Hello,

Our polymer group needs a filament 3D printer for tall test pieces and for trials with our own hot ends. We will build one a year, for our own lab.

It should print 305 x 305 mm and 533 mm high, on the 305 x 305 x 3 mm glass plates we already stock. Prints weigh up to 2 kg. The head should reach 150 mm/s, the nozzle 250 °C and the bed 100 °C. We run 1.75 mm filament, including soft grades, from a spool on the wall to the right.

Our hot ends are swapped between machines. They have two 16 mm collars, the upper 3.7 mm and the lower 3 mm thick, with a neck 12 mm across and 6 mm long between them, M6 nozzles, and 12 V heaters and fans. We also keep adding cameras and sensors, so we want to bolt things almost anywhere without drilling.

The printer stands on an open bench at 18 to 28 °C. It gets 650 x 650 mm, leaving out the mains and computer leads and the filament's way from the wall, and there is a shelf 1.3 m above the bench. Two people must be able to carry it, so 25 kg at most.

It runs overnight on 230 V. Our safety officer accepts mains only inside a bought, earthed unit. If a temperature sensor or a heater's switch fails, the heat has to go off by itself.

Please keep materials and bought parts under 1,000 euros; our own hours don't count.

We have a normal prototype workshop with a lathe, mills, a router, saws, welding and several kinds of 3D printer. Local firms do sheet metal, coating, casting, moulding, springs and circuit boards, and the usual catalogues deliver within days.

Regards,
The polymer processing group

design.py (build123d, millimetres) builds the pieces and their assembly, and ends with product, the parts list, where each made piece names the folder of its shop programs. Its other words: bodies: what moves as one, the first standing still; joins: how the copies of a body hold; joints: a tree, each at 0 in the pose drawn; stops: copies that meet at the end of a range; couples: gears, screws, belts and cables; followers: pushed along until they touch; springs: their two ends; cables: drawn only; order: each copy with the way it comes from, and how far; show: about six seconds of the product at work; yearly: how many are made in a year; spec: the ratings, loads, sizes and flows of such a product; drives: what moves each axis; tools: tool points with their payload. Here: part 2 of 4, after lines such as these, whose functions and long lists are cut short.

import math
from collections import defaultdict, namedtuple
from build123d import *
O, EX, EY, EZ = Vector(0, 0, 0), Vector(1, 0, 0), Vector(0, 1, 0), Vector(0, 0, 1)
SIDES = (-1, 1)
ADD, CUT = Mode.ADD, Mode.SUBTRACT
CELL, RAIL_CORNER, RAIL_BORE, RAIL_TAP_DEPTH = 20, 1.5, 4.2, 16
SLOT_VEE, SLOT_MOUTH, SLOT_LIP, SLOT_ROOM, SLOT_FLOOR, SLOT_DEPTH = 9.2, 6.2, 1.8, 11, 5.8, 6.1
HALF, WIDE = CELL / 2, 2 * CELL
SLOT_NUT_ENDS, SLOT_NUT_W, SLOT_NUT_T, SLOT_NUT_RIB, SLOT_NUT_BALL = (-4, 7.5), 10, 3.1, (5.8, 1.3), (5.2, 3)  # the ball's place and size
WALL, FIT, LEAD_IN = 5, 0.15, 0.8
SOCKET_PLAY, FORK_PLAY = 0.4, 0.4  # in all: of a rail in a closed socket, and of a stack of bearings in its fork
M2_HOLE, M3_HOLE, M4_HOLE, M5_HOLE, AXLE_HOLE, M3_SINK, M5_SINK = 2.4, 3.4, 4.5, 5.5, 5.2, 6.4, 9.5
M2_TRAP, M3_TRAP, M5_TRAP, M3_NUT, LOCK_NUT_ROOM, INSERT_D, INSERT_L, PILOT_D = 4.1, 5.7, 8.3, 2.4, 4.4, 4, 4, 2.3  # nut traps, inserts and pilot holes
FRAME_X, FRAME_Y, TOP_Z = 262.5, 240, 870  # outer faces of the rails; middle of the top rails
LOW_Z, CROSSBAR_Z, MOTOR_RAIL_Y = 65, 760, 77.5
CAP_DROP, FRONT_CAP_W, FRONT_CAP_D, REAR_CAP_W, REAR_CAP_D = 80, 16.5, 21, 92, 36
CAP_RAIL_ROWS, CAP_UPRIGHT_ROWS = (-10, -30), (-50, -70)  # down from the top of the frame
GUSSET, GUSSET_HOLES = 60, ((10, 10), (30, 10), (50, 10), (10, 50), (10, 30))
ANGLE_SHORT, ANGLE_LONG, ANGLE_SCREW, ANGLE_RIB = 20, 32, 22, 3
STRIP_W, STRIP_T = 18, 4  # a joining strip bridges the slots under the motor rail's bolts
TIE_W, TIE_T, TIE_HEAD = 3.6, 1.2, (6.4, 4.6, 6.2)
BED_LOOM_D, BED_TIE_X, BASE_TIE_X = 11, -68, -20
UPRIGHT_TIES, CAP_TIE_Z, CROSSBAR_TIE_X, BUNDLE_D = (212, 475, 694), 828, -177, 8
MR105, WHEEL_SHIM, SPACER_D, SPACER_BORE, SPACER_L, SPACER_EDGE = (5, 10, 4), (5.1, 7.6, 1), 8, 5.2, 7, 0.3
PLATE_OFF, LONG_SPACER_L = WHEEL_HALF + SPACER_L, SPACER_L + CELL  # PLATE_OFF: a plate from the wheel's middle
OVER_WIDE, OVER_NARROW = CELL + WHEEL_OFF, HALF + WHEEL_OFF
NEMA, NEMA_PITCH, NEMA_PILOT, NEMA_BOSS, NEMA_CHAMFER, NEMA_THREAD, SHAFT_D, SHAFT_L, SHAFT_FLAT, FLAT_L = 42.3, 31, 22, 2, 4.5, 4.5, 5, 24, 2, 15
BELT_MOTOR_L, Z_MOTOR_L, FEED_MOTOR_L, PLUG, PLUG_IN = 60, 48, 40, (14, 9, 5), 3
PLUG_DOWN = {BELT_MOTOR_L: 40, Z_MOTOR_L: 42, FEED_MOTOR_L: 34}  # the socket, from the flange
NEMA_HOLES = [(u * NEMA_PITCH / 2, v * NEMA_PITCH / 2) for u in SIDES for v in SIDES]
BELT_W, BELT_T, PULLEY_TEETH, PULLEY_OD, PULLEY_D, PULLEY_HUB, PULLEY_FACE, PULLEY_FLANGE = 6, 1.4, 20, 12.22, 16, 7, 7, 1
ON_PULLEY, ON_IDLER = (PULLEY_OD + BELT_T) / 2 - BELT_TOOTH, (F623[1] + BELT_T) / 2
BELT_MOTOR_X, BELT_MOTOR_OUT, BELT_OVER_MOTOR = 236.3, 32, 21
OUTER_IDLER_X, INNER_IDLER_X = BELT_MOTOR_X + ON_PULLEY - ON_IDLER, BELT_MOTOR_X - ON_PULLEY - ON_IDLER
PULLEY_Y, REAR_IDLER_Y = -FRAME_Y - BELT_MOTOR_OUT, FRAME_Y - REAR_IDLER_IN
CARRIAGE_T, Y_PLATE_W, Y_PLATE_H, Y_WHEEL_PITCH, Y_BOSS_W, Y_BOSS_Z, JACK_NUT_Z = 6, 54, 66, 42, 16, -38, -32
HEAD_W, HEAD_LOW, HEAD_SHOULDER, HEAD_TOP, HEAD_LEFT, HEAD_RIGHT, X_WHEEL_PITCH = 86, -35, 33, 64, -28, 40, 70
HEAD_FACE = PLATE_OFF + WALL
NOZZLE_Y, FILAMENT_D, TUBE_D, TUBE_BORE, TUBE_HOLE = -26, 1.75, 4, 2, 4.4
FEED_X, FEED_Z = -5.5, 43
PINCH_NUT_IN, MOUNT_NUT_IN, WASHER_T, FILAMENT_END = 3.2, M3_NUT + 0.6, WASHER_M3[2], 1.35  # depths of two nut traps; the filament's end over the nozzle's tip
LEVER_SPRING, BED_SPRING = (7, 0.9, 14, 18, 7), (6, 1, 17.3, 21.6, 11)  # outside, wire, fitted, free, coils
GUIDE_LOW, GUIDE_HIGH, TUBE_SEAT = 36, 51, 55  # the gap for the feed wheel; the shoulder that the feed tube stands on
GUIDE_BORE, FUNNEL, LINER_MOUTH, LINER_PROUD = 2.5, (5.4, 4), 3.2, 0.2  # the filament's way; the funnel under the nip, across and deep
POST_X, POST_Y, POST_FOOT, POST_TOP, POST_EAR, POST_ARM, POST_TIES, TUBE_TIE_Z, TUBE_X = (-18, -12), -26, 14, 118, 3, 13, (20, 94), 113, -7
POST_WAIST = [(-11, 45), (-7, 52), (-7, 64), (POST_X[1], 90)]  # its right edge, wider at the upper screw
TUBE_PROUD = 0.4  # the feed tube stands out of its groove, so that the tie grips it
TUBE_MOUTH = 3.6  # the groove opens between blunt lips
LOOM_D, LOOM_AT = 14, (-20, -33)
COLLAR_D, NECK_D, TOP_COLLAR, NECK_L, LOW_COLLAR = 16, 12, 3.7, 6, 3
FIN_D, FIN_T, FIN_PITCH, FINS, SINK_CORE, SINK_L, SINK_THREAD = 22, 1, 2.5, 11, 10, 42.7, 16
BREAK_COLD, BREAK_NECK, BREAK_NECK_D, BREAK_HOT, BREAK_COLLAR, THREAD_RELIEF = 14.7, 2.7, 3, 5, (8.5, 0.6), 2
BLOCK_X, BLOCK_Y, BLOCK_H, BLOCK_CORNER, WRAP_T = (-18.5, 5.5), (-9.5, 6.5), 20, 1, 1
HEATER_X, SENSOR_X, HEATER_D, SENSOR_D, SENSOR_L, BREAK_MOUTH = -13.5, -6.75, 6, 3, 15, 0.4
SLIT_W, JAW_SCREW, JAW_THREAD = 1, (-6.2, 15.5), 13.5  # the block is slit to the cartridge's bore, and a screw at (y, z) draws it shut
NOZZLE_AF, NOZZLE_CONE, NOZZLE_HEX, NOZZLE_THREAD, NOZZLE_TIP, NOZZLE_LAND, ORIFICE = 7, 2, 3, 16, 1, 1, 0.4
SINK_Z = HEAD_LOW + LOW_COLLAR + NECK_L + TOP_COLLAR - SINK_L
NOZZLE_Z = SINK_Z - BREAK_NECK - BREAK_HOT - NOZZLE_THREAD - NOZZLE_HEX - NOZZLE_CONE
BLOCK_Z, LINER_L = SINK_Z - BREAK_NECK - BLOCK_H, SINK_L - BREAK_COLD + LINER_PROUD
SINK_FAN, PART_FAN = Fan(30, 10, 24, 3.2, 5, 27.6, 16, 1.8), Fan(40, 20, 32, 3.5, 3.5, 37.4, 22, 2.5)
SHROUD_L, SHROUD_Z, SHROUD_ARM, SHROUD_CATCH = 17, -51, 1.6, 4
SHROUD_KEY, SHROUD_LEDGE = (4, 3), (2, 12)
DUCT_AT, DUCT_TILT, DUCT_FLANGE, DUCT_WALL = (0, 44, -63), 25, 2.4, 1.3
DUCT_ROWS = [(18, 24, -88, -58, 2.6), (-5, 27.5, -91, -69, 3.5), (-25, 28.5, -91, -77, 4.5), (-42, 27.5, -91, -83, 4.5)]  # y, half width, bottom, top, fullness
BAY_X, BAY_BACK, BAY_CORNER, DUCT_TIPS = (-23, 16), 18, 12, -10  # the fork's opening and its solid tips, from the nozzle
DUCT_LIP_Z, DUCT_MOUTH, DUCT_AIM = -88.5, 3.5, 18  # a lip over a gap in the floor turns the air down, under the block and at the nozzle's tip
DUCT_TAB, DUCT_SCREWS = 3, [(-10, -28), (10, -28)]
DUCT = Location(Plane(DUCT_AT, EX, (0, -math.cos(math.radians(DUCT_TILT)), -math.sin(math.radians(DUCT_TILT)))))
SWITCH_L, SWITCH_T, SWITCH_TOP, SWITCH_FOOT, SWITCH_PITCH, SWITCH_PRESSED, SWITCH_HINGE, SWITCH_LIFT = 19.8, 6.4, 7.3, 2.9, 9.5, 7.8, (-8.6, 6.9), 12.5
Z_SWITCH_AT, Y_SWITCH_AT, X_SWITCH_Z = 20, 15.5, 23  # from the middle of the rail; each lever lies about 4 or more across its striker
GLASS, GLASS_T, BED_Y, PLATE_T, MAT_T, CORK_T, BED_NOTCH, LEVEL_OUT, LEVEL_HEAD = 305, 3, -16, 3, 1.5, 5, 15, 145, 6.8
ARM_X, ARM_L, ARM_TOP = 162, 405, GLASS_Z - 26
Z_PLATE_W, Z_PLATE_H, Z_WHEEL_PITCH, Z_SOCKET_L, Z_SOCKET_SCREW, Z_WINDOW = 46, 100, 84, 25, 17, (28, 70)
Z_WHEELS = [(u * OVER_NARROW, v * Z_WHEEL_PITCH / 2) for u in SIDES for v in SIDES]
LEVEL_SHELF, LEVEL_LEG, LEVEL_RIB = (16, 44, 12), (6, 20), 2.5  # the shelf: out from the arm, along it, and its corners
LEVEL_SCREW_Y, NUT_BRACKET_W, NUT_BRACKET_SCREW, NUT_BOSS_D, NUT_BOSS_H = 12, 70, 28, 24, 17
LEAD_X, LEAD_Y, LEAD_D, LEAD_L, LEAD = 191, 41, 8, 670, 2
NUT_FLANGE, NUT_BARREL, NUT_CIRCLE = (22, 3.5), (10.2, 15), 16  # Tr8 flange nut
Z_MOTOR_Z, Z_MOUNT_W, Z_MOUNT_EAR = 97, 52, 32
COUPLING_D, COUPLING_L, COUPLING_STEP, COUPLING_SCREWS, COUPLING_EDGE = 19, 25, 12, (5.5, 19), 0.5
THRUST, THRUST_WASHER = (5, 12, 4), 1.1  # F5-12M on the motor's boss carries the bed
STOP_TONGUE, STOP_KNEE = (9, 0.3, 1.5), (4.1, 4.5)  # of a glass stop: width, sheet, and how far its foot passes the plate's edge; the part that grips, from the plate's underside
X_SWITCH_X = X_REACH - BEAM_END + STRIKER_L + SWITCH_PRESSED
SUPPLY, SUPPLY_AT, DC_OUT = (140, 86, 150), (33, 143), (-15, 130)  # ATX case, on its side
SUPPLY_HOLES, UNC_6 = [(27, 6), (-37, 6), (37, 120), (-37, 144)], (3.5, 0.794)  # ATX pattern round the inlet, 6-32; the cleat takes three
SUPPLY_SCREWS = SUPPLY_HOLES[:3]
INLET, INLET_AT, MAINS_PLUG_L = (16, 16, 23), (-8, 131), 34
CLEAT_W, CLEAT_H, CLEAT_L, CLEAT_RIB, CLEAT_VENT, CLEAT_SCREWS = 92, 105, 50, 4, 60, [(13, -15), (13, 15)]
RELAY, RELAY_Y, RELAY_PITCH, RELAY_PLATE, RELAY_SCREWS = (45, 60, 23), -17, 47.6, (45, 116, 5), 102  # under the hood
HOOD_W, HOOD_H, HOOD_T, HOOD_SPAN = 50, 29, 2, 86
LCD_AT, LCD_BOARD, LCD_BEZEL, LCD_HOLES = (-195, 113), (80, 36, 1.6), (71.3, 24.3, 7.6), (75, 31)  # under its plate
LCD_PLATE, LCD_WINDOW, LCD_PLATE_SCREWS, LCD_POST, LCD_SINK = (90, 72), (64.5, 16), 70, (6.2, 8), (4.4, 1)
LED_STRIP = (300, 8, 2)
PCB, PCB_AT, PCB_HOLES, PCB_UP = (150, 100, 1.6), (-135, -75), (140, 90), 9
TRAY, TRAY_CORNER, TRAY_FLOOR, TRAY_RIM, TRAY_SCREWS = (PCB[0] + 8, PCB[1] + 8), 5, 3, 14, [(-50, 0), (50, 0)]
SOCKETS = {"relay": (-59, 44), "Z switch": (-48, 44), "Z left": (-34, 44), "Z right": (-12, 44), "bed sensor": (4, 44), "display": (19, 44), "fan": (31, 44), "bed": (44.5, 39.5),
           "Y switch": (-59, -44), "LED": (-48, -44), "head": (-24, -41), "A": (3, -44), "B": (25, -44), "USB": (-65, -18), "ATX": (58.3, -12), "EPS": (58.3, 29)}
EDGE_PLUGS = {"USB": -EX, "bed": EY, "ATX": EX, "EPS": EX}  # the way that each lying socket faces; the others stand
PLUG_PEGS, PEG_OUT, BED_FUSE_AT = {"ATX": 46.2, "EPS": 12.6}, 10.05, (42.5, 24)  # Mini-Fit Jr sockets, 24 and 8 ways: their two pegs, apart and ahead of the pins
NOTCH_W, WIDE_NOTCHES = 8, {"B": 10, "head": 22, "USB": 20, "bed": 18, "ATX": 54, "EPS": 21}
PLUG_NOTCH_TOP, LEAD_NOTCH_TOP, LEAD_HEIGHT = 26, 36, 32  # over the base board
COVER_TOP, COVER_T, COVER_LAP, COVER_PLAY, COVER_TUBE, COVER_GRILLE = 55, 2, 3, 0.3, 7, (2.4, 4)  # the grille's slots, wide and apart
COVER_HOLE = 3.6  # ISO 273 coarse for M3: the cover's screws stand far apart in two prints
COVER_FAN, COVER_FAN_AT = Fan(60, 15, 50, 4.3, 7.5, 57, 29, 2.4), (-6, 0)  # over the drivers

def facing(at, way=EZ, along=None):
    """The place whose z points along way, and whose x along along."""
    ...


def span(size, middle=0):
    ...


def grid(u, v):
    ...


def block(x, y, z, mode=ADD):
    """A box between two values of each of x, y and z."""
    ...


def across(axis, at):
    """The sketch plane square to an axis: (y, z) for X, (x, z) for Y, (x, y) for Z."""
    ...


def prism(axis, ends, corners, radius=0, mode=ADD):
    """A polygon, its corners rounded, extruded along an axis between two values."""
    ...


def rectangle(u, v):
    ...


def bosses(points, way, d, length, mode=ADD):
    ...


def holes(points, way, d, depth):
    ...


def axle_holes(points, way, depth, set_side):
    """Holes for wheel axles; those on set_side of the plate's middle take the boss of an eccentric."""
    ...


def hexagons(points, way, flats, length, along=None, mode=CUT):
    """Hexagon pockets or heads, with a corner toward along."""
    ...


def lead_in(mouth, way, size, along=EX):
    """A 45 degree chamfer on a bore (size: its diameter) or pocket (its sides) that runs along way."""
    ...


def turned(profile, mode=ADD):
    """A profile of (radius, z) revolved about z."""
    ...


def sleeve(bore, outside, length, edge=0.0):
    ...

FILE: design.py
def make_loom_post():
    front, back = POST_Y, -HEAD_FACE
    screws = [(FEED_X - NEMA_PITCH / 2, back, FEED_Z + s * NEMA_PITCH / 2) for s in SIDES]
    with BuildPart() as post:
        prism("Y", (front, back), [(POST_X[0], POST_TOP), (POST_X[0], POST_FOOT), (POST_X[1], POST_FOOT), (POST_X[1], POST_WAIST[0][1] - 10), *POST_WAIST, (POST_X[1], POST_TOP)])
        for x, _, z in screws:
            prism("Y", (back - POST_EAR, back), rectangle((x - 5, POST_X[1]), span(9, z)), 2)
        prism("Z", (POST_TOP - POST_ARM, POST_TOP), rectangle((POST_X[0], TUBE_X + 5), (NOZZLE_Y - TUBE_D / 2 + TUBE_PROUD, back)), 1.5)
        holes(screws, -EY, M3_HOLE, POST_EAR)
        holes([(TUBE_X, NOZZLE_Y, POST_TOP)], -EZ, TUBE_D, POST_ARM)
        block(span(TUBE_MOUTH, TUBE_X), (NOZZLE_Y - TUBE_D / 2, NOZZLE_Y), (POST_TOP - POST_ARM, POST_TOP), CUT)
        for z in POST_TIES:
            block(POST_X, (back - 2, back), span(TIE_W + 0.8, z), CUT)
    return post.part


def make_x_switch_holder():
    """Clamped by the upper left axle; its lip lies against the rear plate's edge."""
    edge, axle = -HEAD_W / 2, -X_WHEEL_PITCH / 2
    screws = [(X_SWITCH_X, HEAD_FACE, X_SWITCH_Z + s * SWITCH_PITCH / 2) for s in SIDES]
    with BuildPart() as holder:
        prism("Y", (HEAD_FACE, HEAD_FACE + WALL), rectangle((X_SWITCH_X - 6.5, axle + 6.5), span(22, X_SWITCH_Z)), 2)
        block((edge - 3, edge), (PLATE_OFF, HEAD_FACE), (CELL + WALL + 0.5, HEAD_SHOULDER))
        holes([(axle, HEAD_FACE, OVER_WIDE)], EY, AXLE_HOLE, WALL)
        holes(screws, EY, M2_HOLE, WALL)
        hexagons(screws, EY, M2_TRAP, 2, EX)
    return holder.part


def sink_profile():
    """Outside of the heat sink, from its lower end up."""
    fins = [(r, k * FIN_PITCH + z) for k in range(FINS) for r, z in ((SINK_CORE / 2, 0), (FIN_D / 2, 0), (FIN_D / 2, FIN_T), (SINK_CORE / 2, FIN_T))][1:]
    small, neck = FINS * FIN_PITCH, SINK_L - TOP_COLLAR - NECK_L
    collars = ((small, small + FIN_T, SINK_CORE, SINK_CORE), (neck - LOW_COLLAR, neck, SINK_CORE, NECK_D), (neck + NECK_L, SINK_L, NECK_D, COLLAR_D))
    return fins + [p for low, high, under, over in collars for p in ((under / 2, low), (COLLAR_D / 2, low), (COLLAR_D / 2, high), (over / 2, high))][:-1]


def make_heat_sink():
    with BuildPart() as sink:
        turned([(0, 0), *sink_profile(), (0, SINK_L)])
        holes([O], EZ, TUBE_D + 0.2, SINK_L)
        holes([O], EZ, 7, SINK_THREAD)  # M7 for the heat break
        holes([O], EZ, 6, SINK_THREAD + 2)
    return sink.part


def break_profile():
    """M6 into the block, the thin neck, a collar that seats on the sink, and M7 behind a relief."""
    cold, collar = BREAK_HOT + BREAK_NECK, BREAK_COLLAR[0] / 2
    under = cold - BREAK_COLLAR[1]
    return [(2.4, 0), (3, 0.6), (3, BREAK_HOT), (BREAK_NECK_D / 2, BREAK_HOT), (BREAK_NECK_D / 2, under), (collar, under), (collar, cold),
            (2.8, cold), (2.8, cold + THREAD_RELIEF), (3.5, cold + THREAD_RELIEF), (3.5, cold + BREAK_COLD - 0.6), (2.9, cold + BREAK_COLD)]


def make_heat_break():
    bore, top = TUBE_BORE / 2, BREAK_HOT + BREAK_NECK + BREAK_COLD
    with BuildPart() as throat:
        turned([(bore, 0), *break_profile(), (bore + BREAK_MOUTH, top), (bore, top - BREAK_MOUTH)])
    return throat.part


def make_liner():
    """It lies in the heat sink and comes out with it; the roof of the groove mount keeps it down."""
    bore, mouth = TUBE_BORE / 2, LINER_MOUTH / 2
    with BuildPart() as liner:
        turned([(bore, 0), (TUBE_D / 2, 0), (TUBE_D / 2, LINER_L), (mouth, LINER_L), (bore, LINER_L - mouth + bore)])
    return liner.part


def make_heater_block():
    jaw = Vector(BLOCK_X[0], *JAW_SCREW)
    with BuildPart() as heater:
        prism("Z", (0, BLOCK_H), rectangle(BLOCK_X, BLOCK_Y), BLOCK_CORNER)
        holes([O], EZ, 6, BLOCK_H)  # M6 for heat break and nozzle
        holes([(HEATER_X, 0, 0)], EZ, HEATER_D, BLOCK_H)
        block(span(SLIT_W, HEATER_X), (BLOCK_Y[0], 0), (0, BLOCK_H), CUT)
        holes([jaw], EX, M3_HOLE, HEATER_X - BLOCK_X[0])
        holes([jaw], EX, 3, JAW_THREAD)
        holes([jaw], EX, 2.5, JAW_THREAD + 2)
        holes([(SENSOR_X, BLOCK_Y[0], BLOCK_H / 2)], EY, SENSOR_D + 0.1, BLOCK_Y[1] - BLOCK_Y[0])
        holes([(SENSOR_X, 0, 0)], EZ, 3, BLOCK_H / 2)  # the thermistor's set screw
    return heater.part


def make_block_wrap():
    """Round the block's sides and under it; nozzle, screw head and the thermistor's leads come through."""
    with BuildPart() as wrap:
        prism("Z", (-WRAP_T, BLOCK_H), rectangle(*[(low - WRAP_T, high + WRAP_T) for low, high in (BLOCK_X, BLOCK_Y)]), BLOCK_CORNER + WRAP_T)
        prism("Z", (0, BLOCK_H), rectangle(BLOCK_X, BLOCK_Y), BLOCK_CORNER, CUT)
        holes([O], -EZ, NOZZLE_AF + 2, WRAP_T)
        holes([(BLOCK_X[0] + BLOCK_CORNER, *JAW_SCREW)], -EX, M3_SINK, BLOCK_CORNER + WRAP_T)
        holes([(SENSOR_X, BLOCK_Y[0], BLOCK_H / 2)], -EY, SENSOR_D, WRAP_T)
    return wrap.part


def make_nozzle():
    """Origin at the tip."""
    shoulder = NOZZLE_CONE + NOZZLE_HEX
    top, corner = shoulder + NOZZLE_THREAD, NOZZLE_AF * 0.6
    with BuildPart() as nozzle:
        hexagons([O], EZ, NOZZLE_AF, top, EX, ADD)
        turned([(0, 0), (NOZZLE_TIP / 2, 0), (NOZZLE_TIP / 2 + NOZZLE_CONE, NOZZLE_CONE), (corner, NOZZLE_CONE), (corner, shoulder), (2.3, shoulder), (2.3, shoulder + THREAD_RELIEF), (3, shoulder + THREAD_RELIEF), (3, top - 0.6), (2.4, top), (0, top)], Mode.INTERSECT)
        turned([(0, 0), (ORIFICE / 2, 0), (ORIFICE / 2, NOZZLE_LAND), (TUBE_BORE / 2, NOZZLE_LAND + 0.5), (TUBE_BORE / 2, top), (0, top)], CUT)
    return nozzle.part


def make_sink_shroud():
    """Origin on the fins' axis, the fan at +x. Two arms snap round the fins, a ledge rests on the top one, and a key in the mount keeps it from turning."""
    side, back, top_fin = span(SINK_FAN.side), FIN_D / 2, round(SINK_Z + (FINS - 1) * FIN_PITCH + FIN_T - SHROUD_Z, 3)
    arms, outside = (side[0], top_fin + 1), FIN_D + 2 * SHROUD_ARM
    with BuildPart() as shroud:
        bosses([(0, 0, arms[0])], EZ, outside, arms[1] - arms[0])
        block((0, SHROUD_L), span(outside), arms)
        holes([(0, 0, side[0])], EZ, FIN_D, SINK_FAN.side)
        block((0, SHROUD_L), span(FIN_D), side, CUT)
        block((-FIN_D, -SHROUD_CATCH), side, side, CUT)
        prism("X", (back, SHROUD_L), rectangle(side, side), 2)
        block((back - SHROUD_LEDGE[0], back), span(SHROUD_LEDGE[1]), (top_fin, side[1]))
        block((back, SHROUD_L), span(SHROUD_KEY[0]), (side[1], side[1] + SHROUD_KEY[1]))
        with Locations(facing((SHROUD_L, 0, 0), -EX)):
            Cone(SINK_FAN.bore / 2 - 1, 9, SHROUD_L - 4, align=(Align.CENTER, Align.CENTER, Align.MIN), mode=CUT)
        holes([(SHROUD_L, y, z) for y, z in grid(SINK_FAN.pitch, SINK_FAN.pitch)], -EX, PILOT_D, 7)
    return shroud.part


def duct_section(plane, half_width, half_height, fullness):
    turns = [math.radians(a) for a in range(0, 360, 15)]
    swell = lambda v: math.copysign(abs(v) ** (2 / fullness), v)
    points = [plane.from_local_coords((half_width * swell(round(math.cos(t), 9)), half_height * swell(round(math.sin(t), 9)))) for t in turns]
    return Wire([Edge.make_spline(points, periodic=True, parameters=list(range(len(points) + 1)))])


def duct_body(inset):
    """The duct's skin, or the room in it, in the head's coordinates."""
    radius = PART_FAN.bore / 2 + 0.3 - inset
    wires = [duct_section(Plane(DUCT).offset(z), radius, radius, 2) for z in (1 - 2 * inset, 8)]
    for k, (y, half_width, bottom, top, fullness) in enumerate(DUCT_ROWS):
        y += 2 * inset * (k == len(DUCT_ROWS) - 1)
        wires.append(duct_section(Plane((0, y, (bottom + top) / 2), EX, -EY), half_width - inset, (top - bottom) / 2 - inset * 1.1, fullness))
    return Solid.make_loft(wires)


def duct_bay(*rows):
    """The fork's opening round the hot end, lofted through rows of (z, how much wider, how much wider at the left)."""
    with BuildPart() as bay:
        for z, more, left in rows:
            with BuildSketch(Plane.XY.offset(z)) as outline:
                Polygon(*rectangle((BAY_X[0] - left, BAY_X[1] + more), (NOZZLE_Y - WIDE, NOZZLE_Y + BAY_BACK + more)), align=None)
                fillet(outline.vertices().group_by(Axis.Y)[-1], BAY_CORNER + more)
        loft(ruled=True)
    return bay.part


def make_part_duct():
    """Origin in the middle of the fan's flange; the air leaves under the lip round the foot of the fork, which is steeper in the narrow left arm."""
    own, fan, tips = DUCT.inverse(), span(PART_FAN.side), (NOZZLE_Y - WIDE, NOZZLE_Y + DUCT_TIPS)
    heel = DUCT_LIP_Z + DUCT_MOUTH * math.tan(math.radians(DUCT_AIM))
    wall = duct_bay((DUCT_LIP_Z, 0, 0), (heel, DUCT_MOUTH, DUCT_WALL), (heel + DUCT_MOUTH, DUCT_WALL, DUCT_WALL), (HEAD_LOW, DUCT_WALL, DUCT_WALL))
    with BuildPart() as hanger:
        block(span(30), (HEAD_FACE, HEAD_FACE + DUCT_TAB), (DUCT_ROWS[0][3] - 8, DUCT_SCREWS[0][1] + 5))
        block(span(4), (HEAD_FACE, DUCT_AT[1] - 9), (DUCT_ROWS[0][3] - 3, HEAD_LOW - 11))
        holes([(x, HEAD_FACE, z) for x, z in DUCT_SCREWS], EY, M3_HOLE, DUCT_TAB)
    with BuildPart() as room:
        add(duct_body(DUCT_WALL))
        add(duct_bay((NOZZLE_Z, DUCT_MOUTH, DUCT_MOUTH - 1), (DUCT_LIP_Z + 0.5, DUCT_MOUTH, DUCT_MOUTH - 1)))
        add(wall, mode=CUT)
        block(span(2 * WIDE), tips, (NOZZLE_Z, HEAD_LOW), CUT)
    with BuildPart() as duct:
        prism("Z", (0, DUCT_FLANGE), rectangle(fan, fan), 3)
        add(own * duct_body(0))
        add(own * hanger.part)
        add(own * room.part, mode=CUT)
        add(own * duct_bay((NOZZLE_Z, 0, 0), (HEAD_LOW, 0, 0)), mode=CUT)
        holes([(x, y, 0) for x, y in grid(PART_FAN.pitch, PART_FAN.pitch)], EZ, M3_HOLE, DUCT_FLANGE)
    return duct.part


def spring(outside, wire, fitted, *_):
    return sleeve(outside - 2 * wire, outside, fitted)


def make_lever_spring():
    return spring(*LEVER_SPRING)


def make_bed_spring():
    return spring(*BED_SPRING)


# ---------------------------------------------------------------- bed

def z_plate():
    with BuildPart() as plate:
        prism("X", (0, CARRIAGE_T), rectangle(span(Z_PLATE_W), span(Z_PLATE_H)), 2.5)
        axle_holes([(0, y, z) for y, z in Z_WHEELS], EX, CARRIAGE_T, EY)
    return plate.part


def make_z_outer_plate():
    with BuildPart() as plate:
        add(z_plate())
        with BuildSketch(Plane.YZ):
            Ellipse(Z_WINDOW[0] / 2, Z_WINDOW[1] / 2)
        extrude(amount=CARRIAGE_T, mode=CUT)
    return plate.part


def make_z_carriage():
    """Origin at the middle of the crossbar's end, x outward."""
    y, z = HALF + WALL, 3 * HALF + WALL
    with BuildPart() as carriage:
        add(z_plate())
        prism("X", (-Z_SOCKET_L, 0), rectangle((-y, y), (-z, z)), 2)
        for s in SIDES:
            for t in SIDES:
                prism("Y", (s * 7, s * HALF), [(0, t * z), (0, t * (Z_PLATE_H / 2 - 2)), (-Z_SOCKET_L + 3, t * z)])
            holes([(-Z_SOCKET_SCREW, s * y, k * CELL) for k in (-1, 0, 1)], EY * -s, M5_HOLE, WALL)
            holes([(-Z_SOCKET_SCREW, 0, s * z)], EZ * -s, M5_HOLE, WALL)
        block((-Z_SOCKET_L, 0), span(CELL + SOCKET_PLAY), span(3 * CELL + SOCKET_PLAY), CUT)
        lead_in((-Z_SOCKET_L, 0, 0), EX, (CELL + SOCKET_PLAY, 3 * CELL + SOCKET_PLAY), EY)
    return carriage.part


def make_nut_bracket():
    """Origin on the arm's top outer edge, x outward. The bed rests on the nut's flange under the boss."""
    w, out = NUT_BRACKET_W / 2, LEAD_X - ARM_X - HALF
    with BuildPart() as bracket:
        prism("X", (0, WALL), rectangle((-w, w), (-WIDE, 0)), 3)
        prism("Z", (-4, 0), [(0, 3 - w), (WALL, 3 - w), (out, -NUT_BOSS_D / 2 + 1), (out, NUT_BOSS_D / 2 - 1), (WALL, w - 3), (0, w - 3)])
        bosses([(out, 0, 0)], -EZ, NUT_BOSS_D, NUT_BOSS_H)
        block((0, out), span(NUT_BOSS_D - 6), (-NUT_BOSS_H, 0))
        for s in SIDES:
            prism("Y", (s * 14, s * 17.5), [(WALL, 0), (out - 4, 0), (out - 4, -4), (WALL, 2 - WIDE)])
        holes([(out, 0, 0)], -EZ, LEAD_D + 1, NUT_BOSS_H)
        holes([(out, 0, -NUT_BOSS_H)], EZ, NUT_BARREL[0] + 0.2, NUT_BARREL[1] - NUT_FLANGE[1] + 0.5)
        lead_in((out, 0, -NUT_BOSS_H), EZ, NUT_BARREL[0] + 0.2)
        holes([(out, s * NUT_CIRCLE / 2, -NUT_BOSS_H) for s in SIDES], EZ, PILOT_D, 14)
        holes([(0, s * NUT_BRACKET_SCREW, z) for s in SIDES for z in CAP_RAIL_ROWS], EX, M5_HOLE, WALL)
    return bracket.part


def make_levelling_bracket():
    """Origin on the arm's top inner edge, x inward. The leg stands aside, so that a nut driver comes up to the levelling nut from below."""
    out, (reach, length, corner) = ARM_X - HALF - LEVEL_OUT, LEVEL_SHELF
    with BuildPart() as bracket:
        with BuildSketch(Plane.XY.offset(-WALL)) as shelf:
            Rectangle(reach, length, align=(Align.MIN, Align.CENTER))
            fillet(shelf.vertices().group_by(Axis.X)[-1], corner)
        extrude(amount=WALL)
        block((0, WALL), LEVEL_LEG, (-WIDE, 0))
        prism("Y", (LEVEL_LEG[1] - LEVEL_RIB, LEVEL_LEG[1]), [(WALL, -WALL), (2 * WALL, -WALL), (WALL, 2 - WIDE)])
        holes([(out, 0, 0)], -EZ, M3_HOLE, WALL)
        holes([(0, LEVEL_SCREW_Y, z) for z in CAP_RAIL_ROWS], EX, M5_HOLE, WALL)
    return bracket.part


def make_bed_plate():
    with BuildPart() as plate:
        prism("Z", (0, PLATE_T), rectangle(span(GLASS), span(GLASS)), 2)
        with Locations((0, 0, PLATE_T)), GridLocations(2 * LEVEL_OUT, 2 * LEVEL_OUT, 2, 2):
            CounterSinkHole(M3_HOLE / 2, LEVEL_HEAD / 2, counter_sink_angle=90)
    return plate.part


def bed_pad(thick):
    """The outline of heater and cork, notched round the levelling screws."""
    with BuildPart() as pad:
        with BuildSketch():
            Rectangle(GLASS, GLASS)
            with GridLocations(GLASS - BED_NOTCH, GLASS - BED_NOTCH, 2, 2):
                Rectangle(BED_NOTCH, BED_NOTCH, mode=CUT)
        extrude(amount=thick)
    return pad.part


def make_cork_sheet():
    with BuildPart() as cork:
        add(bed_pad(CORK_T))
        block(span(24), (GLASS / 2 - 20, GLASS / 2), (0, CORK_T), CUT)  # the heater's leads leave here
    return cork.part


def make_glass_stop():
    """Origin on the levelling screw, under the bed plate; x and y point outward. Drawn with the glass in: free, its two tongues lean 0.5 further in."""
    (w, t, off), (low, high), edge = STOP_TONGUE, STOP_KNEE, GLASS / 2 - LEVEL_OUT
    inner, outer = (edge + off, 0), (edge + off + t + off * t / low, -t)
    lip = (edge + off / 2, high + off * 2 / 3)  # leans out by 3 to 4, and leads the glass in
    with BuildPart() as stop:
        for plane in (Plane.XZ, Plane.YZ):
            with BuildSketch(plane) as section:
                Polygon((-w / 2, -t), outer, (edge + t, low), (edge + t, high - t / 3), (lip[0] + 0.8 * t, lip[1] - 0.6 * t),
                        lip, (edge, high), (edge, low), inner, (-w / 2, 0), align=None)
                fillet(section.vertices().sort_by_distance(inner)[0], 2 * t)
                fillet(section.vertices().sort_by_distance(outer)[0], 3 * t)
            extrude(amount=w / 2, both=True)
        holes([O], -EZ, M3_HOLE, t)
    return stop.part


def make_z_motor_mount():
    """Origin in the middle of the motor's face; the back lies on the motor rail."""
    w, back, foot = Z_MOUNT_W / 2, MOTOR_RAIL_Y - HALF - LEAD_Y, LOW_Z - CELL - Z_MOTOR_Z
    with BuildPart() as mount:
        prism("Z", (0, WALL), rectangle((-w, w), (-w, back)), 2)
        prism("Y", (back - WALL, back), [(-w, WALL), (w, WALL), (Z_MOUNT_EAR + 7, -HALF), (Z_MOUNT_EAR + 7, foot), (-Z_MOUNT_EAR - 7, foot), (-Z_MOUNT_EAR - 7, -HALF)])
        for s in SIDES:
            prism("X", (s * w, s * (w - 4)), [(2 - w, 0), (back - WALL, 0), (back - WALL, foot + HALF)])
        holes([O], EZ, NEMA_PILOT + 0.3, WALL)
        lead_in(O, EZ, NEMA_PILOT + 0.3)
        holes([(x, y, 0) for x, y in NEMA_HOLES], EZ, M3_HOLE, WALL)
        holes([(x, y, WALL) for x, y in NEMA_HOLES], -EZ, M3_SINK, 1)
        holes([(s * Z_MOUNT_EAR, back, LOW_Z - Z_MOTOR_Z + t * HALF) for s in SIDES for t in SIDES], -EY, M5_HOLE, WALL)
    return mount.part


def make_coupling():
    with BuildPart() as coupling:
        add(sleeve(SHAFT_D, COUPLING_D, COUPLING_L, COUPLING_EDGE))
        holes([(0, 0, COUPLING_STEP)], EZ, LEAD_D, COUPLING_L)
        holes([(0, 0, z) for z in COUPLING_SCREWS], EY, 4, COUPLING_D)
    return coupling.part


# ---------------------------------------------------------------- electrics

def make_supply_cleat():
    """Origin on the board at the supply's end face. The window lets its cooling air out."""
    w, vent, (ear_y, ear_z) = CLEAT_W / 2, CLEAT_VENT / 2, SUPPLY_SCREWS[2]
    with BuildPart() as cleat:
        prism("X", (0, WALL), [(-w, 0), (w, 0), (w, ear_z + 6), (ear_y - 7, ear_z + 6), (ear_y - 7, CLEAT_H), (-w, CLEAT_H)])
        prism("X", (0, WALL), [(-vent, 16), (vent, 16), (vent, CLEAT_H - vent - 8), (0, CLEAT_H - 8), (-vent, CLEAT_H - vent - 8)], mode=CUT)
        block((0, CLEAT_L), (-w, w), (0, WALL))
        for s, high in zip(SIDES, (CLEAT_H, ear_z + 6)):
            prism("Y", (s * w, s * (w - CLEAT_RIB)), [(WALL, WALL), (CLEAT_L, WALL), (WALL, high)])
        holes([(0, y, z) for y, z in SUPPLY_SCREWS], EX, 4, WALL)
        holes([(WALL, y, z) for y, z in SUPPLY_SCREWS[:2]], EX, 8, CLEAT_L)  # room for the lower heads and the key
        with Locations(*[(x, y, WALL) for x, y in CLEAT_SCREWS]):
            CounterSinkHole(M4_HOLE / 2, 4, WALL, 90)
    return cleat.part


def make_relay_plate():
    with BuildPart() as plate:
        prism("Z", (0, RELAY_PLATE[2]), rectangle(span(RELAY_PLATE[0]), span(RELAY_PLATE[1])), 8)
        holes([(0, s * RELAY_SCREWS / 2, 0) for s in SIDES], EZ, M5_HOLE, RELAY_PLATE[2])
        holes([(0, s * RELAY_PITCH / 2, 0) for s in SIDES], EZ, 4, RELAY_PLATE[2])
    return plate.part


def make_relay_hood():
    foot, crown = HOOD_SPAN / 2, RELAY[1] / 2 + 4
    with BuildPart() as hood:
        with BuildSketch(Plane.YZ):
            for more, mode in ((HOOD_T, ADD), (0, CUT)):
                with BuildSketch(mode=Mode.PRIVATE) as arch:
                    Polygon((-foot - more, 0), (foot + more, 0), (crown + more * 0.7, HOOD_H + more), (-crown - more * 0.7, HOOD_H + more), align=None)
                    fillet(arch.vertices().group_by(Axis.Y)[-1], 16 + more)
                add(arch.sketch, mode=mode)
        extrude(amount=HOOD_W / 2, both=True)
        for s in SIDES:
            block(span(HOOD_W), (s * foot, s * RELAY_PLATE[1] / 2), (0, HOOD_T))
        holes([(0, s * RELAY_SCREWS / 2, 0) for s in SIDES], EZ, M5_HOLE, HOOD_T)
    return hood.part


def make_display_plate():
    """Origin under the middle of the window, level with the top of the motor rail."""
    rail_y = MOTOR_RAIL_Y - LCD_AT[1]
    with BuildPart() as plate:
        prism("Z", (0, WALL), rectangle(span(LCD_PLATE[0]), (rail_y - HALF + 0.5, rail_y - HALF + LCD_PLATE[1])), 3)
        bosses([(x, y, 0) for x, y in grid(*LCD_HOLES)], -EZ, *LCD_POST)
        prism("Z", (0, WALL), rectangle(*map(span, LCD_WINDOW)), 3, CUT)
        holes([(x, y, WALL) for x, y in grid(*LCD_HOLES)], -EZ, M2_HOLE, WALL + LCD_POST[1])
        holes([(x, y, WALL) for x, y in grid(*LCD_HOLES)], -EZ, *LCD_SINK)
        holes([(s * LCD_PLATE_SCREWS / 2, rail_y, 0) for s in SIDES], EZ, M5_HOLE, WALL)
    return plate.part


def lead_side(name):
    """The side by which a socket's lead leaves the controller."""
    return EDGE_PLUGS.get(name, EY * math.copysign(1, SOCKETS[name][1]))


def notch(name, top):
    with Locations(facing((*SOCKETS[name], PCB_UP), EZ, lead_side(name))):
        Box(WIDE, WIDE_NOTCHES.get(name, NOTCH_W), top - PCB_UP, align=(Align.MIN, Align.CENTER, Align.MIN), mode=CUT)


def make_controller_tray():
    with BuildPart() as tray:
        prism("Z", (0, TRAY_RIM), rectangle(*map(span, TRAY)), TRAY_CORNER)
        prism("Z", (PCB_UP, TRAY_RIM), rectangle(span(PCB[0] + 4), span(PCB[1] + 4)), 3, CUT)
        prism("Z", (TRAY_FLOOR, PCB_UP), rectangle(span(PCB[0] - 4), span(PCB[1] - 4)), 3, CUT)  # leaves a ledge under the board's edge
        for name in EDGE_PLUGS:
            notch(name, TRAY_RIM)
        bosses([(x, y, 0) for x, y in grid(*PCB_HOLES)], EZ, 8, PCB_UP)
        holes([(x, y, PCB_UP) for x, y in grid(*PCB_HOLES)], -EZ, INSERT_D, INSERT_L + 2)
        with Locations(*[(x, y, TRAY_FLOOR) for x, y in TRAY_SCREWS]):
            CounterSinkHole(M4_HOLE / 2, 4, TRAY_FLOOR, 90)
    return tray.part


def cover_fan_holes(z):
    return [Vector(COVER_FAN_AT[0] + x, COVER_FAN_AT[1] + y, z) for x, y in grid(COVER_FAN.pitch, COVER_FAN.pitch)]


def make_controller_cover():
    """Origin as for the tray. Four tubes stand on the board; the notches let leads and air out, and it lifts off with all plugs in."""
    skirt, ceiling, (slot, pitch) = TRAY_RIM - COVER_LAP, COVER_TOP - COVER_T, COVER_GRILLE
    with BuildPart() as cover:
        for more, top, mode in ((COVER_PLAY + COVER_T, COVER_TOP, ADD), (COVER_PLAY, ceiling, CUT)):
            prism("Z", (skirt, top), rectangle(*[span(side + 2 * more) for side in TRAY]), TRAY_CORNER + more, mode)
        chamfer(cover.faces().sort_by(Axis.Z)[0].inner_wires()[0].edges(), LEAD_IN)
        for name in sorted(SOCKETS.keys() - {"fan"}):
            notch(name, PLUG_NOTCH_TOP if name in EDGE_PLUGS else LEAD_NOTCH_TOP)
        bosses([(x, y, ceiling) for x, y in grid(*PCB_HOLES)], -EZ, COVER_TUBE, ceiling - PCB_UP - PCB[2])
        holes([(x, y, COVER_TOP) for x, y in grid(*PCB_HOLES)], -EZ, COVER_HOLE, COVER_TOP)
        holes(cover_fan_holes(ceiling), EZ, M3_HOLE, COVER_T)
        with BuildSketch(Plane((*COVER_FAN_AT, ceiling))):
            with GridLocations(pitch, 0, round(COVER_FAN.bore / pitch) - 1, 1):
                Rectangle(slot, COVER_FAN.bore)
            Circle(COVER_FAN.bore / 2, mode=Mode.INTERSECT)
            Rectangle(COVER_FAN.bore, pitch, mode=CUT)
        extrude(amount=COVER_T, mode=CUT)
    return cover.part

def make_controller_board():
    with BuildPart() as board:
        Box(*PCB, align=(Align.CENTER, Align.CENTER, Align.MIN))
        holes([(x, y, 0) for x, y in grid(*PCB_HOLES)], EZ, 3.2, PCB[2])
        holes([Vector(SOCKETS[name]) + Vector(PEG_OUT, s * apart / 2) for name, apart in PLUG_PEGS.items() for s in SIDES], EZ, 3, PCB[2])
        holes([BED_FUSE_AT], EZ, 2.4, PCB[2])  # the fuse holder's peg
    return board.part


# ---------------------------------------------------------------- standard parts

HEADS = {2: (3.8, 2, 1.5), 3: (5.5, 3, 2.5), UNC_6[0]: (5.7, 3.5, 2.8), 5: (8.5, 5, 4)}  # ISO 4762 and 6-32 UNC: across, high, key
NUTS = {2: (4, 1.6), 3: (5.5, M3_NUT), 5: (8, 4.7)}  # ISO 4032: across flats, high


def shank(d, length):
    return [(0, -length), (d * 0.38, -length), (d / 2, d * 0.12 - length)]


def cap_screw(d, length):
    head, high, key = HEADS[d]
    with BuildPart() as screw:
        turned([*shank(d, length), (d / 2, 0), (head / 2, 0), (head / 2, high * 0.9), (head * 0.45, high), (0, high)])
        hexagons([(0, 0, high)], -EZ, key, high * 0.55)
    return screw.part


def button_screw(d, length):
    with BuildPart() as screw:
        with BuildSketch(Plane.XZ):
            with BuildLine():
                Polyline((d * 0.38, d * 0.55), (0, d * 0.55), *shank(d, length), (d / 2, 0), (d * 0.95, 0), (d * 0.95, d * 0.08))
                RadiusArc((d * 0.95, d * 0.08), (d * 0.38, d * 0.55), -d * 1.2)
            make_face()
        revolve(axis=Axis.Z)
        hexagons([(0, 0, d * 0.55)], -EZ, d * 0.6, d * 0.33)
    return screw.part


def countersunk_screw(d, length, head, point=0.0):
    with BuildPart() as screw:
        turned([*([(0, -length), (0.15, -length), (d / 2, point - length)] if point else shank(d, length)), (d / 2, (d - head) / 2), (head / 2, 0), (0, 0)])
        hexagons([O], -EZ, 2, 1.3)
    return screw.part


def tapping_screw(length):
    with BuildPart() as screw:
        turned([(0, -length), (0.3, -length), (1.45, 2.3 - length), (1.45, 0), (2.75, 0), (2.75, 1.4), (1.8, 2.4), (0, 2.4)])
        for size in ((3, 0.7), (0.7, 3)):
            block(span(size[0]), span(size[1]), (1.1, 2.4), CUT)
    return screw.part


def set_screw(d, length):
    with BuildPart() as screw:
        turned([*shank(d, length), (d / 2, 0), (0, 0)])
        hexagons([O], -EZ, d / 2, length * 0.39)
    return screw.part


def nut(d, collar=0.0):
    flats, high = NUTS[d]
    with BuildPart() as hexagon:
        hexagons([O], EZ, flats, high, EX, ADD)
        if collar:
            turned([(0, high), (flats * 0.47, high), (flats * 0.4, high + collar), (0, high + collar)])
        holes([O], EZ, d, high + collar)
    return hexagon.part


def make_insert():
    with BuildPart() as insert:
        turned([(1.5, 0), (INSERT_D / 2, 0), (INSERT_D / 2, -INSERT_L), (1.5, -INSERT_L)])
    return insert.part


def make_wing_nut():
    with BuildPart() as wing:
        turned([(0, 0), (3, 0), (2.4, 3.9), (0, 3.9)])
        for s in SIDES:
            prism("Y", span(1.2), [(s * 2, 1.4), (s * 2.8, 1.4), (s * 7.5, 6.9), (s * 5.1, 7.8), (s * 2, 3.9)])
        holes([O], EZ, 3, 8)
    return wing.part


def make_slot_nut():
    """Its shoulders bear under the lips at z = 0, the slot runs along x. The sprung ball presses on the slot's floor and keeps the nut at its station."""
    w, thick, (rib_w, rib_h), (ball_x, ball_d) = SLOT_NUT_W / 2, SLOT_NUT_T, SLOT_NUT_RIB, SLOT_NUT_BALL
    with BuildPart() as tee:
        prism("X", SLOT_NUT_ENDS, [(-w, 0), (-w, 1 - thick), (1 - w, -thick), (w - 1, -thick), (w, 1 - thick), (w, 0)])
        block(SLOT_NUT_ENDS, span(rib_w), (0, rib_h))
        with Locations((ball_x, 0, SLOT_LIP - SLOT_DEPTH + ball_d / 2)):
            Sphere(ball_d / 2)
        holes([(0, 0, -thick)], EZ, 5, thick + rib_h)
    return tee.part


def make_joining_strip():
    with BuildPart() as strip:
        prism("Z", (0, STRIP_T), rectangle(span(WIDE), span(STRIP_W)), 3)
        holes([EX * s * HALF for s in SIDES], EZ, AXLE_HOLE, STRIP_T)
    return strip.part


def inner_ring(size):
    return sleeve(size[0], size[0] + 0.3 * (size[1] - size[0]), size[2])


def outer_ring(size, flange=None):
    """With its balls and shields."""
    bore, outside, width = size
    inside, rim = (bore + 0.3 * (outside - bore)) / 2 + 0.03, outside / 2 - 0.6
    lip = [(outside / 2, width - flange[1]), (flange[0] / 2, width - flange[1]), (flange[0] / 2, width)] if flange else [(outside / 2, width)]
    with BuildPart() as ring:
        turned([(inside, 0.3), (rim, 0.3), (rim, 0), (outside / 2, 0), *lip, (rim, width), (rim, width - 0.3), (inside, width - 0.3)])
    return ring.part


def make_thrust_bearing_seat():
    return sleeve(THRUST[0] + 0.2, THRUST[1], THRUST_WASHER)


def make_thrust_bearing_race():
    """With its cage of balls."""
    bore, outside, high = THRUST[0] / 2, THRUST[1] / 2, THRUST[2]
    with BuildPart() as race:
        turned([(bore + 1, THRUST_WASHER), (outside - 1, THRUST_WASHER), (outside - 1, high - THRUST_WASHER), (outside, high - THRUST_WASHER),
                (outside, high), (bore, high), (bore, high - THRUST_WASHER), (bore + 1, high - THRUST_WASHER)])
    return race.part


def stepper_case(length):
    """Origin in the middle of the flange; the socket faces -y."""
    with BuildPart() as case:
        for z, corner in (((-8, 0), NEMA_CHAMFER), ((9 - length, -8), NEMA_CHAMFER + 1.5), ((-length, 9 - length), NEMA_CHAMFER)):
            with BuildSketch(Plane.XY.offset(z[0])) as outline:
                Rectangle(NEMA, NEMA)
                chamfer(outline.vertices(), corner)
            extrude(amount=z[1] - z[0])
        bosses([O], EZ, NEMA_PILOT, NEMA_BOSS)
        holes([(0, 0, NEMA_BOSS)], -EZ, SHAFT_D + 0.1, 12)
        holes([(x, y, 0) for x, y in NEMA_HOLES], -EZ, 3, NEMA_THREAD)
        holes([(x, y, -length) for x, y in NEMA_HOLES], EZ, 5.6, 1.2)
        block(span(PLUG[0]), (-NEMA / 2, PLUG_IN - NEMA / 2), span(PLUG[2], -PLUG_DOWN[length]), CUT)
    return case.part


def make_stepper_shaft():
    with BuildPart() as shaft:
        bosses([(0, 0, -9.9)], EZ, SHAFT_D, SHAFT_L + 9.9)
        chamfer(shaft.edges().group_by(Axis.Z)[-1], 0.3)
        block(span(SHAFT_D), (SHAFT_FLAT, SHAFT_D), (SHAFT_L - FLAT_L, SHAFT_L), CUT)
    return shaft.part


def make_motor_plug():
    with BuildPart() as plug:
        block(span(PLUG[0] + 0.06), (-PLUG[1], 0), span(PLUG[2]))
        with Locations((0, -PLUG[1], 0)), GridLocations(2, 0, 6, 1):
            Box(1.4, 2, 2.5, mode=CUT)
    return plug.part


def make_motor_heat_sink():
    side, high, fins = 40, 11, 8
    with BuildPart() as sink:
        block(span(side), span(side), (0, 2))
        with Locations((0, 0, high / 2)), GridLocations(0, (side - 2) / (fins - 1), 1, fins):
            Box(side, 2, high)
    return sink.part


def make_pulley():
    teeth = PULLEY_HUB + PULLEY_FLANGE
    with BuildPart() as pulley:
        bosses([O], EZ, PULLEY_D, teeth)
        with BuildSketch(Plane.XY.offset(teeth)):
            Circle(PULLEY_OD / 2)
            with PolarLocations(PULLEY_OD / 2 - 0.15, PULLEY_TEETH):
                Circle(0.6, mode=CUT)
        extrude(amount=PULLEY_FACE)
        bosses([(0, 0, teeth + PULLEY_FACE)], EZ, PULLEY_D, PULLEY_FLANGE)
        holes([O], EZ, SHAFT_D, SHAFT_L)
        for way in (EX, EY):
            holes([(0, 0, PULLEY_HUB / 2)], way, 3, PULLEY_D)
    return pulley.part


def make_belt():
    """The run that keeps its shape, from the right motor's pulley round both rear idlers; the other belt is turned over."""
    pulley, near, far = Vector(BELT_MOTOR_X, PULLEY_Y), Vector(OUTER_IDLER_X, REAR_IDLER_Y), Vector(-OUTER_IDLER_X, REAR_IDLER_Y)
    with BuildPart() as belt:
        with BuildSketch():
            with BuildLine():
                CenterArc(pulley, ON_PULLEY, 180, 180)
                Line(pulley + EX * ON_PULLEY, near + EX * ON_IDLER)
                CenterArc(near, ON_IDLER, 0, 90)
                Line(near + EY * ON_IDLER, far + EY * ON_IDLER)
                CenterArc(far, ON_IDLER, 90, 90)
            trace(line_width=BELT_T)
            with Locations(pulley):
                Circle(PULLEY_OD / 2, mode=CUT)
        extrude(amount=BELT_W / 2, both=True)
    return belt.part


def make_lead_screw():
    with BuildPart() as screw:
        bosses([O], EZ, LEAD_D, LEAD_L)
        chamfer(screw.edges().filter_by(GeomType.CIRCLE), 0.6)
    return screw.part


def make_lead_nut():
    with BuildPart() as brass:
        bosses([O], EZ, *NUT_FLANGE)
        bosses([O], EZ, *NUT_BARREL)
        holes([O], EZ, LEAD_D, NUT_BARREL[1])
        with PolarLocations(NUT_CIRCLE / 2, 4):
            Hole(1.75, NUT_FLANGE[1])
    return brass.part


def fan_frame(fan):
    """The outlet lies on z = 0."""
    with BuildPart() as frame:
        for z in (0, fan.depth - fan.flange):
            prism("Z", (z, z + fan.flange), rectangle(span(fan.side), span(fan.side)), (fan.side - fan.pitch) * 0.42)
        bosses([O], EZ, fan.side - 0.4, fan.depth)
        holes([O], EZ, fan.bore, fan.depth)
        bosses([O], EZ, fan.hub, fan.strut)
        with Locations((0, 0, fan.strut / 2)), PolarLocations(fan.bore / 4 + 0.2, 3, 30):
            Box(fan.bore / 2 + 0.4, 3, fan.strut)
        holes([(x, y, 0) for x, y in grid(fan.pitch, fan.pitch)], EZ, fan.hole, fan.depth)
    return frame.part


def fan_rotor(fan):
    low, high = fan.strut + 0.1, fan.depth - 0.5
    with BuildPart() as rotor:
        with Locations((0, 0, (low + high) / 2)), PolarLocations(fan.bore / 4 + fan.hub / 4 - 1, 7):
            Box((fan.bore - fan.hub) / 2 + 1, 0.8, (high - low) * 0.9, rotation=(30, 0, 0))
        bosses([(0, 0, low)], EZ, fan.bore - 1.2, high - low, Mode.INTERSECT)
        bosses([(0, 0, low)], EZ, fan.hub, high - low)
    return rotor.part


def make_switch_case():
    """A broad side on z = 0, the origin between the mounting holes, the lever at +y."""
    with BuildPart() as case:
        block(span(SWITCH_L), (-SWITCH_FOOT, SWITCH_TOP), (0, SWITCH_T))
        holes([(s * SWITCH_PITCH / 2, 0, 0) for s in SIDES], EZ, 2.35, SWITCH_T)
        holes([(*SWITCH_HINGE, 1.3)], EZ, 1.3, SWITCH_T - 2.6)
        for x in (-8, 0.8, 8):
            block(span(0.5, x), (-SWITCH_FOOT - 6.4, 0), span(3.2, SWITCH_T / 2))
    return case.part


def make_switch_lever():
    with BuildPart() as lever:
        with Locations(Location((*SWITCH_HINGE, SWITCH_T / 2), (0, 0, SWITCH_LIFT))):
            Cylinder(0.6, 3.6)
        with Locations(Location((*SWITCH_HINGE, SWITCH_T / 2), (0, 0, SWITCH_LIFT)) * Pos(0, 0.6)):
            Box(16, 0.3, 3.6, align=(Align.MIN, Align.CENTER, Align.CENTER))
    return lever.part


def cartridge(d, length):
    with BuildPart() as rod:
        bosses([O], EZ, d, length)
        chamfer(rod.edges().group_by(Axis.Z)[0], d * 0.05)
    return rod.part


def make_filament():
    return cartridge(FILAMENT_D, GUIDE_HIGH - NOZZLE_Z - FILAMENT_END)


def make_glass():
    with BuildPart() as pane:
        block(span(GLASS), span(GLASS), (0, GLASS_T))
        chamfer(pane.edges().group_by(Axis.Z)[-1], 0.3)
    return pane.part


def cable_tie(u, v, head, bundle=None):
    """A tie drawn round a rectangle u by v and a bundle (x, y, d); its head stands at (x, y)."""
    with BuildPart() as tie:
        with BuildSketch(mode=Mode.PRIVATE) as inside:
            with Locations((sum(u) / 2, sum(v) / 2)):
                Rectangle(u[1] - u[0], v[1] - v[0])
            if bundle:
                x, y, d = bundle
                with Locations((x, y)):
                    RegularPolygon(d / 2, 12, major_radius=False)
        corners = hull([(p.X, p.Y) for p in inside.vertices()])
        with BuildSketch(Plane.XY.offset(-TIE_W / 2)):
            Polygon(*corners, align=None)
            offset(amount=TIE_T)
            Polygon(*corners, align=None, mode=CUT)
        extrude(amount=TIE_W)
        block(span(TIE_HEAD[0], head[0]), span(TIE_HEAD[1], head[1]), span(TIE_HEAD[2]))
    return tie.part


def hull(points):
    """The convex outline round some points."""
    def side(run):
        out = []
        for p in run:
            while len(out) > 1 and (out[-1][0] - out[-2][0]) * (p[1] - out[-2][1]) - (out[-1][1] - out[-2][1]) * (p[0] - out[-2][0]) < 1e-6:
                out.pop()
            out.append(p)
        return out[:-1]
    return side(sorted(points)) + side(sorted(points, reverse=True))


def make_upright_tie():
    return cable_tie(span(WIDE), span(CELL), (3 - CELL, -HALF - TIE_HEAD[1] / 2), (0, HALF + BUNDLE_D / 2, BUNDLE_D + 1))


def make_cap_tie():
    return cable_tie((-CELL - WALL, CELL), (-HALF - WALL, FRONT_CAP_D - HALF), (-CELL - 2, -HALF - WALL - TIE_HEAD[1] / 2), (0, HALF + 4, 6))


def make_crossbar_tie():
    return cable_tie(span(WIDE), span(CELL), (-14, HALF + TIE_HEAD[1] / 2), (0, HALF + 3, 7))


def make_bed_tie():
    return cable_tie(span(3 * CELL), span(CELL), (0, -HALF - TIE_HEAD[1] / 2), (3 * HALF + BED_LOOM_D / 2, 0, BED_LOOM_D))


def make_base_tie():
    return cable_tie(span(WIDE), span(CELL), (-14, HALF + TIE_HEAD[1] / 2), (0, HALF + BED_LOOM_D / 2, BED_LOOM_D))


def make_loom_tie():
    return cable_tie(POST_X, (POST_Y, -HEAD_FACE - 2), (LOOM_AT[0], LOOM_AT[1] - (LOOM_D + TIE_HEAD[1]) / 2), (*LOOM_AT, LOOM_D))


def make_tube_tie():
    return cable_tie((POST_X[0], TUBE_X + 5), (NOZZLE_Y - TUBE_D / 2 + TUBE_PROUD, -HEAD_FACE), (TUBE_X + 5 + TIE_HEAD[0] / 2, NOZZLE_Y), (TUBE_X, NOZZLE_Y, TUBE_D))


def make_supply():
    """ATX supply on its side: the fan faces the rear, the vents, inlet and switch the right, the DC leads the left."""
    w, d, h = SUPPLY
    with BuildPart() as case:
        block(span(w), span(d), (0, h))
        fillet(case.edges().filter_by(Axis.X), 2)
        with BuildSketch(across("Y", d / 2)):
            with Locations((0, h / 2)):
                for k, radius in enumerate(range(58, 15, -6)):
                    Circle(radius, mode=CUT if k % 2 else ADD)
                for turn in (45, -45):
                    Rectangle(2 * 60, 3, rotation=turn, mode=CUT)
        extrude(amount=3, mode=CUT)
        with Locations((w / 2, 0, 55)), GridLocations(0, 7, 1, 8):
            Box(6, 4, 70, mode=CUT)  # vents
        block((w / 2 - INLET[0], w / 2), span(INLET[1], INLET_AT[0]), span(INLET[2], INLET_AT[1]), CUT)  # IEC C14
        block((w / 2, w / 2 + 3), span(13, INLET_AT[0] + 24), span(20, INLET_AT[1]))  # switch
        bosses([(-w / 2, *DC_OUT)], -EX, 22, 2)  # grommet
        holes([(w / 2, y, z) for y, z in SUPPLY_HOLES], -EX, UNC_6[0], 6)
    return case.part


def make_mains_plug():
    with BuildPart() as plug:
        block((0, INLET[0]), span(INLET[1] + 0.06), span(INLET[2]))
        prism("X", (12 - MAINS_PLUG_L, 0), rectangle(span(INLET[1] + 4), span(INLET[2] + 5)), 4)
        bosses([(-MAINS_PLUG_L, 0, 0)], EX, 10, 12)
    return plug.part


def make_relay():
    w, length, h = RELAY
    with BuildPart() as relay:
        block(span(w), span(length), (0, h))
        for s in SIDES:
            block(span(11), (s * (RELAY_PITCH / 2 - 5), s * length / 2), (3, h), CUT)
            for t in SIDES:
                block(span(11, t * 13), (s * 17, s * length / 2), (h - 6, h), CUT)
        bosses([(x, y, h - 6) for x, y in grid(26, 46)], EZ, 7, 3)  # terminal screws
        holes([(0, s * RELAY_PITCH / 2, 0) for s in SIDES], EZ, M4_HOLE, 3)
    return relay.part


def make_display():
    with BuildPart() as lcd:
        block(span(LCD_BOARD[0]), span(LCD_BOARD[1]), (-LCD_BOARD[2], 0))
        prism("Z", (0, LCD_BEZEL[2]), rectangle(span(LCD_BEZEL[0]), span(LCD_BEZEL[1])), 1)
        block((-12, 30), (-4, 15), (-LCD_BOARD[2] - 8, -LCD_BOARD[2]))  # I2C adapter
        holes([(x, y, 0) for x, y in grid(*LCD_HOLES)], -EZ, 2.5, LCD_BOARD[2])
    return lcd.part


def make_led_strip():
    with BuildPart() as strip:
        block(span(LED_STRIP[0]), span(LED_STRIP[1]), (0, 0.5))
        with GridLocations(LED_STRIP[0] / 18, 0, 18, 1):
            Box(5, 5, LED_STRIP[2], align=(Align.CENTER, Align.CENTER, Align.MIN))
    return strip.part


# ---------------------------------------------------------------- layout, in the order of assembly

places, bodies, groups = defaultdict(list), defaultdict(list), []
joins, joints, couples, stops, followers, springs, cables = [], [], [], [], [], [], []
Rail = namedtuple("Rail", "copy along length body nuts late")  # late: nuts that go in after the wheels have passed


def xyz(v):
    return [round(c, 4) for c in Vector(v)]


def copy_of(piece, place, body):
    places[piece].append(place)
    bodies[body].append(f"{piece}-{len(places[piece])}")
    return bodies[body][-1]


def copies(piece, shape):
    return [place * shape for place in places[piece]]


class Bench:
    """The steps that build one sub-assembly. Places are measured from its origin; way is the side that a piece comes from."""

    def __init__(self, name, body="frame", origin=O):
        self.name, self.body, self.origin, self.steps = name, body, Vector(origin), []

    def new(self, piece, place, body=None):
        return copy_of(piece, Pos(self.origin) * place, body or self.body)

    def fit(self, names, way=None, travel=0):
        self.steps.append({"put": names, **({"from": xyz(way), "travel": travel} if way else {})})
        return names

    def put(self, piece, place, way=None, travel=0, body=None):
        return self.fit([self.new(piece, place, body)], way, travel)[0]

    def each(self, piece, points, way, travel=20, along=None):
        """Screws, nuts, washers or spacers, each on its seat and facing way."""
        return self.fit([self.new(piece, facing(p, way, along)) for p in points], way, travel)

    def close(self):
        groups.append(self)
        return ["@" + self.name]

    def take(self, other, way=None, travel=0):
        self.fit(other.close(), way, travel)

    def hinge(self, name, at, axis, **more):
        joints.append({"name": name, "type": "hinge", "on": self.body, "moves": name, "at": xyz(self.origin + Vector(at)), "axis": xyz(axis), **more})

    def rail(self, piece, length, middle, along, wide, way=None, travel=0):
        """A rail, with its slot nuts slid in from one end; their balls keep them where they are put."""
        loading = Bench(f"{piece} {len(places[piece]) + 1} with its nuts", self.body, self.origin)
        bar = Rail(loading.put(piece, facing(middle, along, wide)), along, length, self.body, [], [])
        loading.fit(bar.nuts, along, length)
        self.take(loading, way, travel)
        return bar

    def slot_screws(self, way, *rows, piece="Screw M5x10", grip=WALL, late=False, travel=15):
        """Rows of (rail, points on its face): a screw at each point, and its nut in the slot."""
        for bar, points in rows:
            (bar.late if late else bar.nuts).extend(self.new("Slot nut", facing(Vector(p) - way * SLOT_LIP, way, bar.along), bar.body) for p in points)
        return self.each(piece, [Vector(p) + way * grip for _, points in rows for p in points], way, travel)

    def bearing(self, kind, place, way, travel, turning):
        return self.fit([self.new(kind + " inner ring", place), self.new(kind + " outer ring", place, turning)], way, travel)

    def tie(self, piece, place, round_what):
        name = self.new(piece, place)
        self.steps.append({"put": [name], "in_place": "tied"})
        joins.append([name, round_what, "tie"])


def inward(sx, sy, u, v, z):
    """A point u and v inside one corner of the frame."""
    return Vector(sx * (FRAME_X - u), sy * (FRAME_Y - v), z)


def fit_gusset(bench, piece, corner, u, v, way, rails, count):
    """A gusset with its legs along u and v. Under the first hole and under each leg lies a rail, each named with the bench where it gets its screws."""
    place = facing(corner, way, u) if u.cross(v).dot(way) > 0 else facing(corner + way * WALL, -way, u)
    bench.put(piece, place, way, 20)
    for a, b in GUSSET_HOLES[:count]:
        at_bench, bar = rails[0 if a == b else 1 if a > b else 2]
        at_bench.slot_screws(way, (bar, [corner + u * a + v * b]), piece="Button screw M5x10")


def fit_angle(bench, corner, long_way, short_way, long_rail, short_rail):
    bench.put("Angle bracket", facing(corner, long_way.cross(short_way), long_way), long_way + short_way, 30)
    bench.slot_screws(long_way, (short_rail, [corner + short_way * HALF]), travel=40)
    bench.slot_screws(short_way, (long_rail, [corner + long_way * ANGLE_SCREW]))


def fit_wheel(bench, middle, way, axis_name, bar_face):
    """A V wheel on its two bearings. It rolls on the rail, which lies toward bar_face."""
    name = f"wheel {len(places['V wheel']) + 1}"
    press = Bench(name, bench.body, bench.origin)
    wheel = press.put("V wheel", facing(middle, way), body=name)
    for s in SIDES:
        rings = press.bearing("Wheel bearing", facing(middle + way * s * WHEEL_SHIM[2] / 2, way * s), way * s, 10, name)
        joins.append([rings[1], wheel, "press"])
        if s < 0:
            press.put("Wheel shim", facing(middle - way * WHEEL_SHIM[2] / 2, way), way, 10)
    bench.take(press, way, 60)
    bench.hinge(name, middle, way)
    rolling.append((name, axis_name, wheel, way, bar_face))
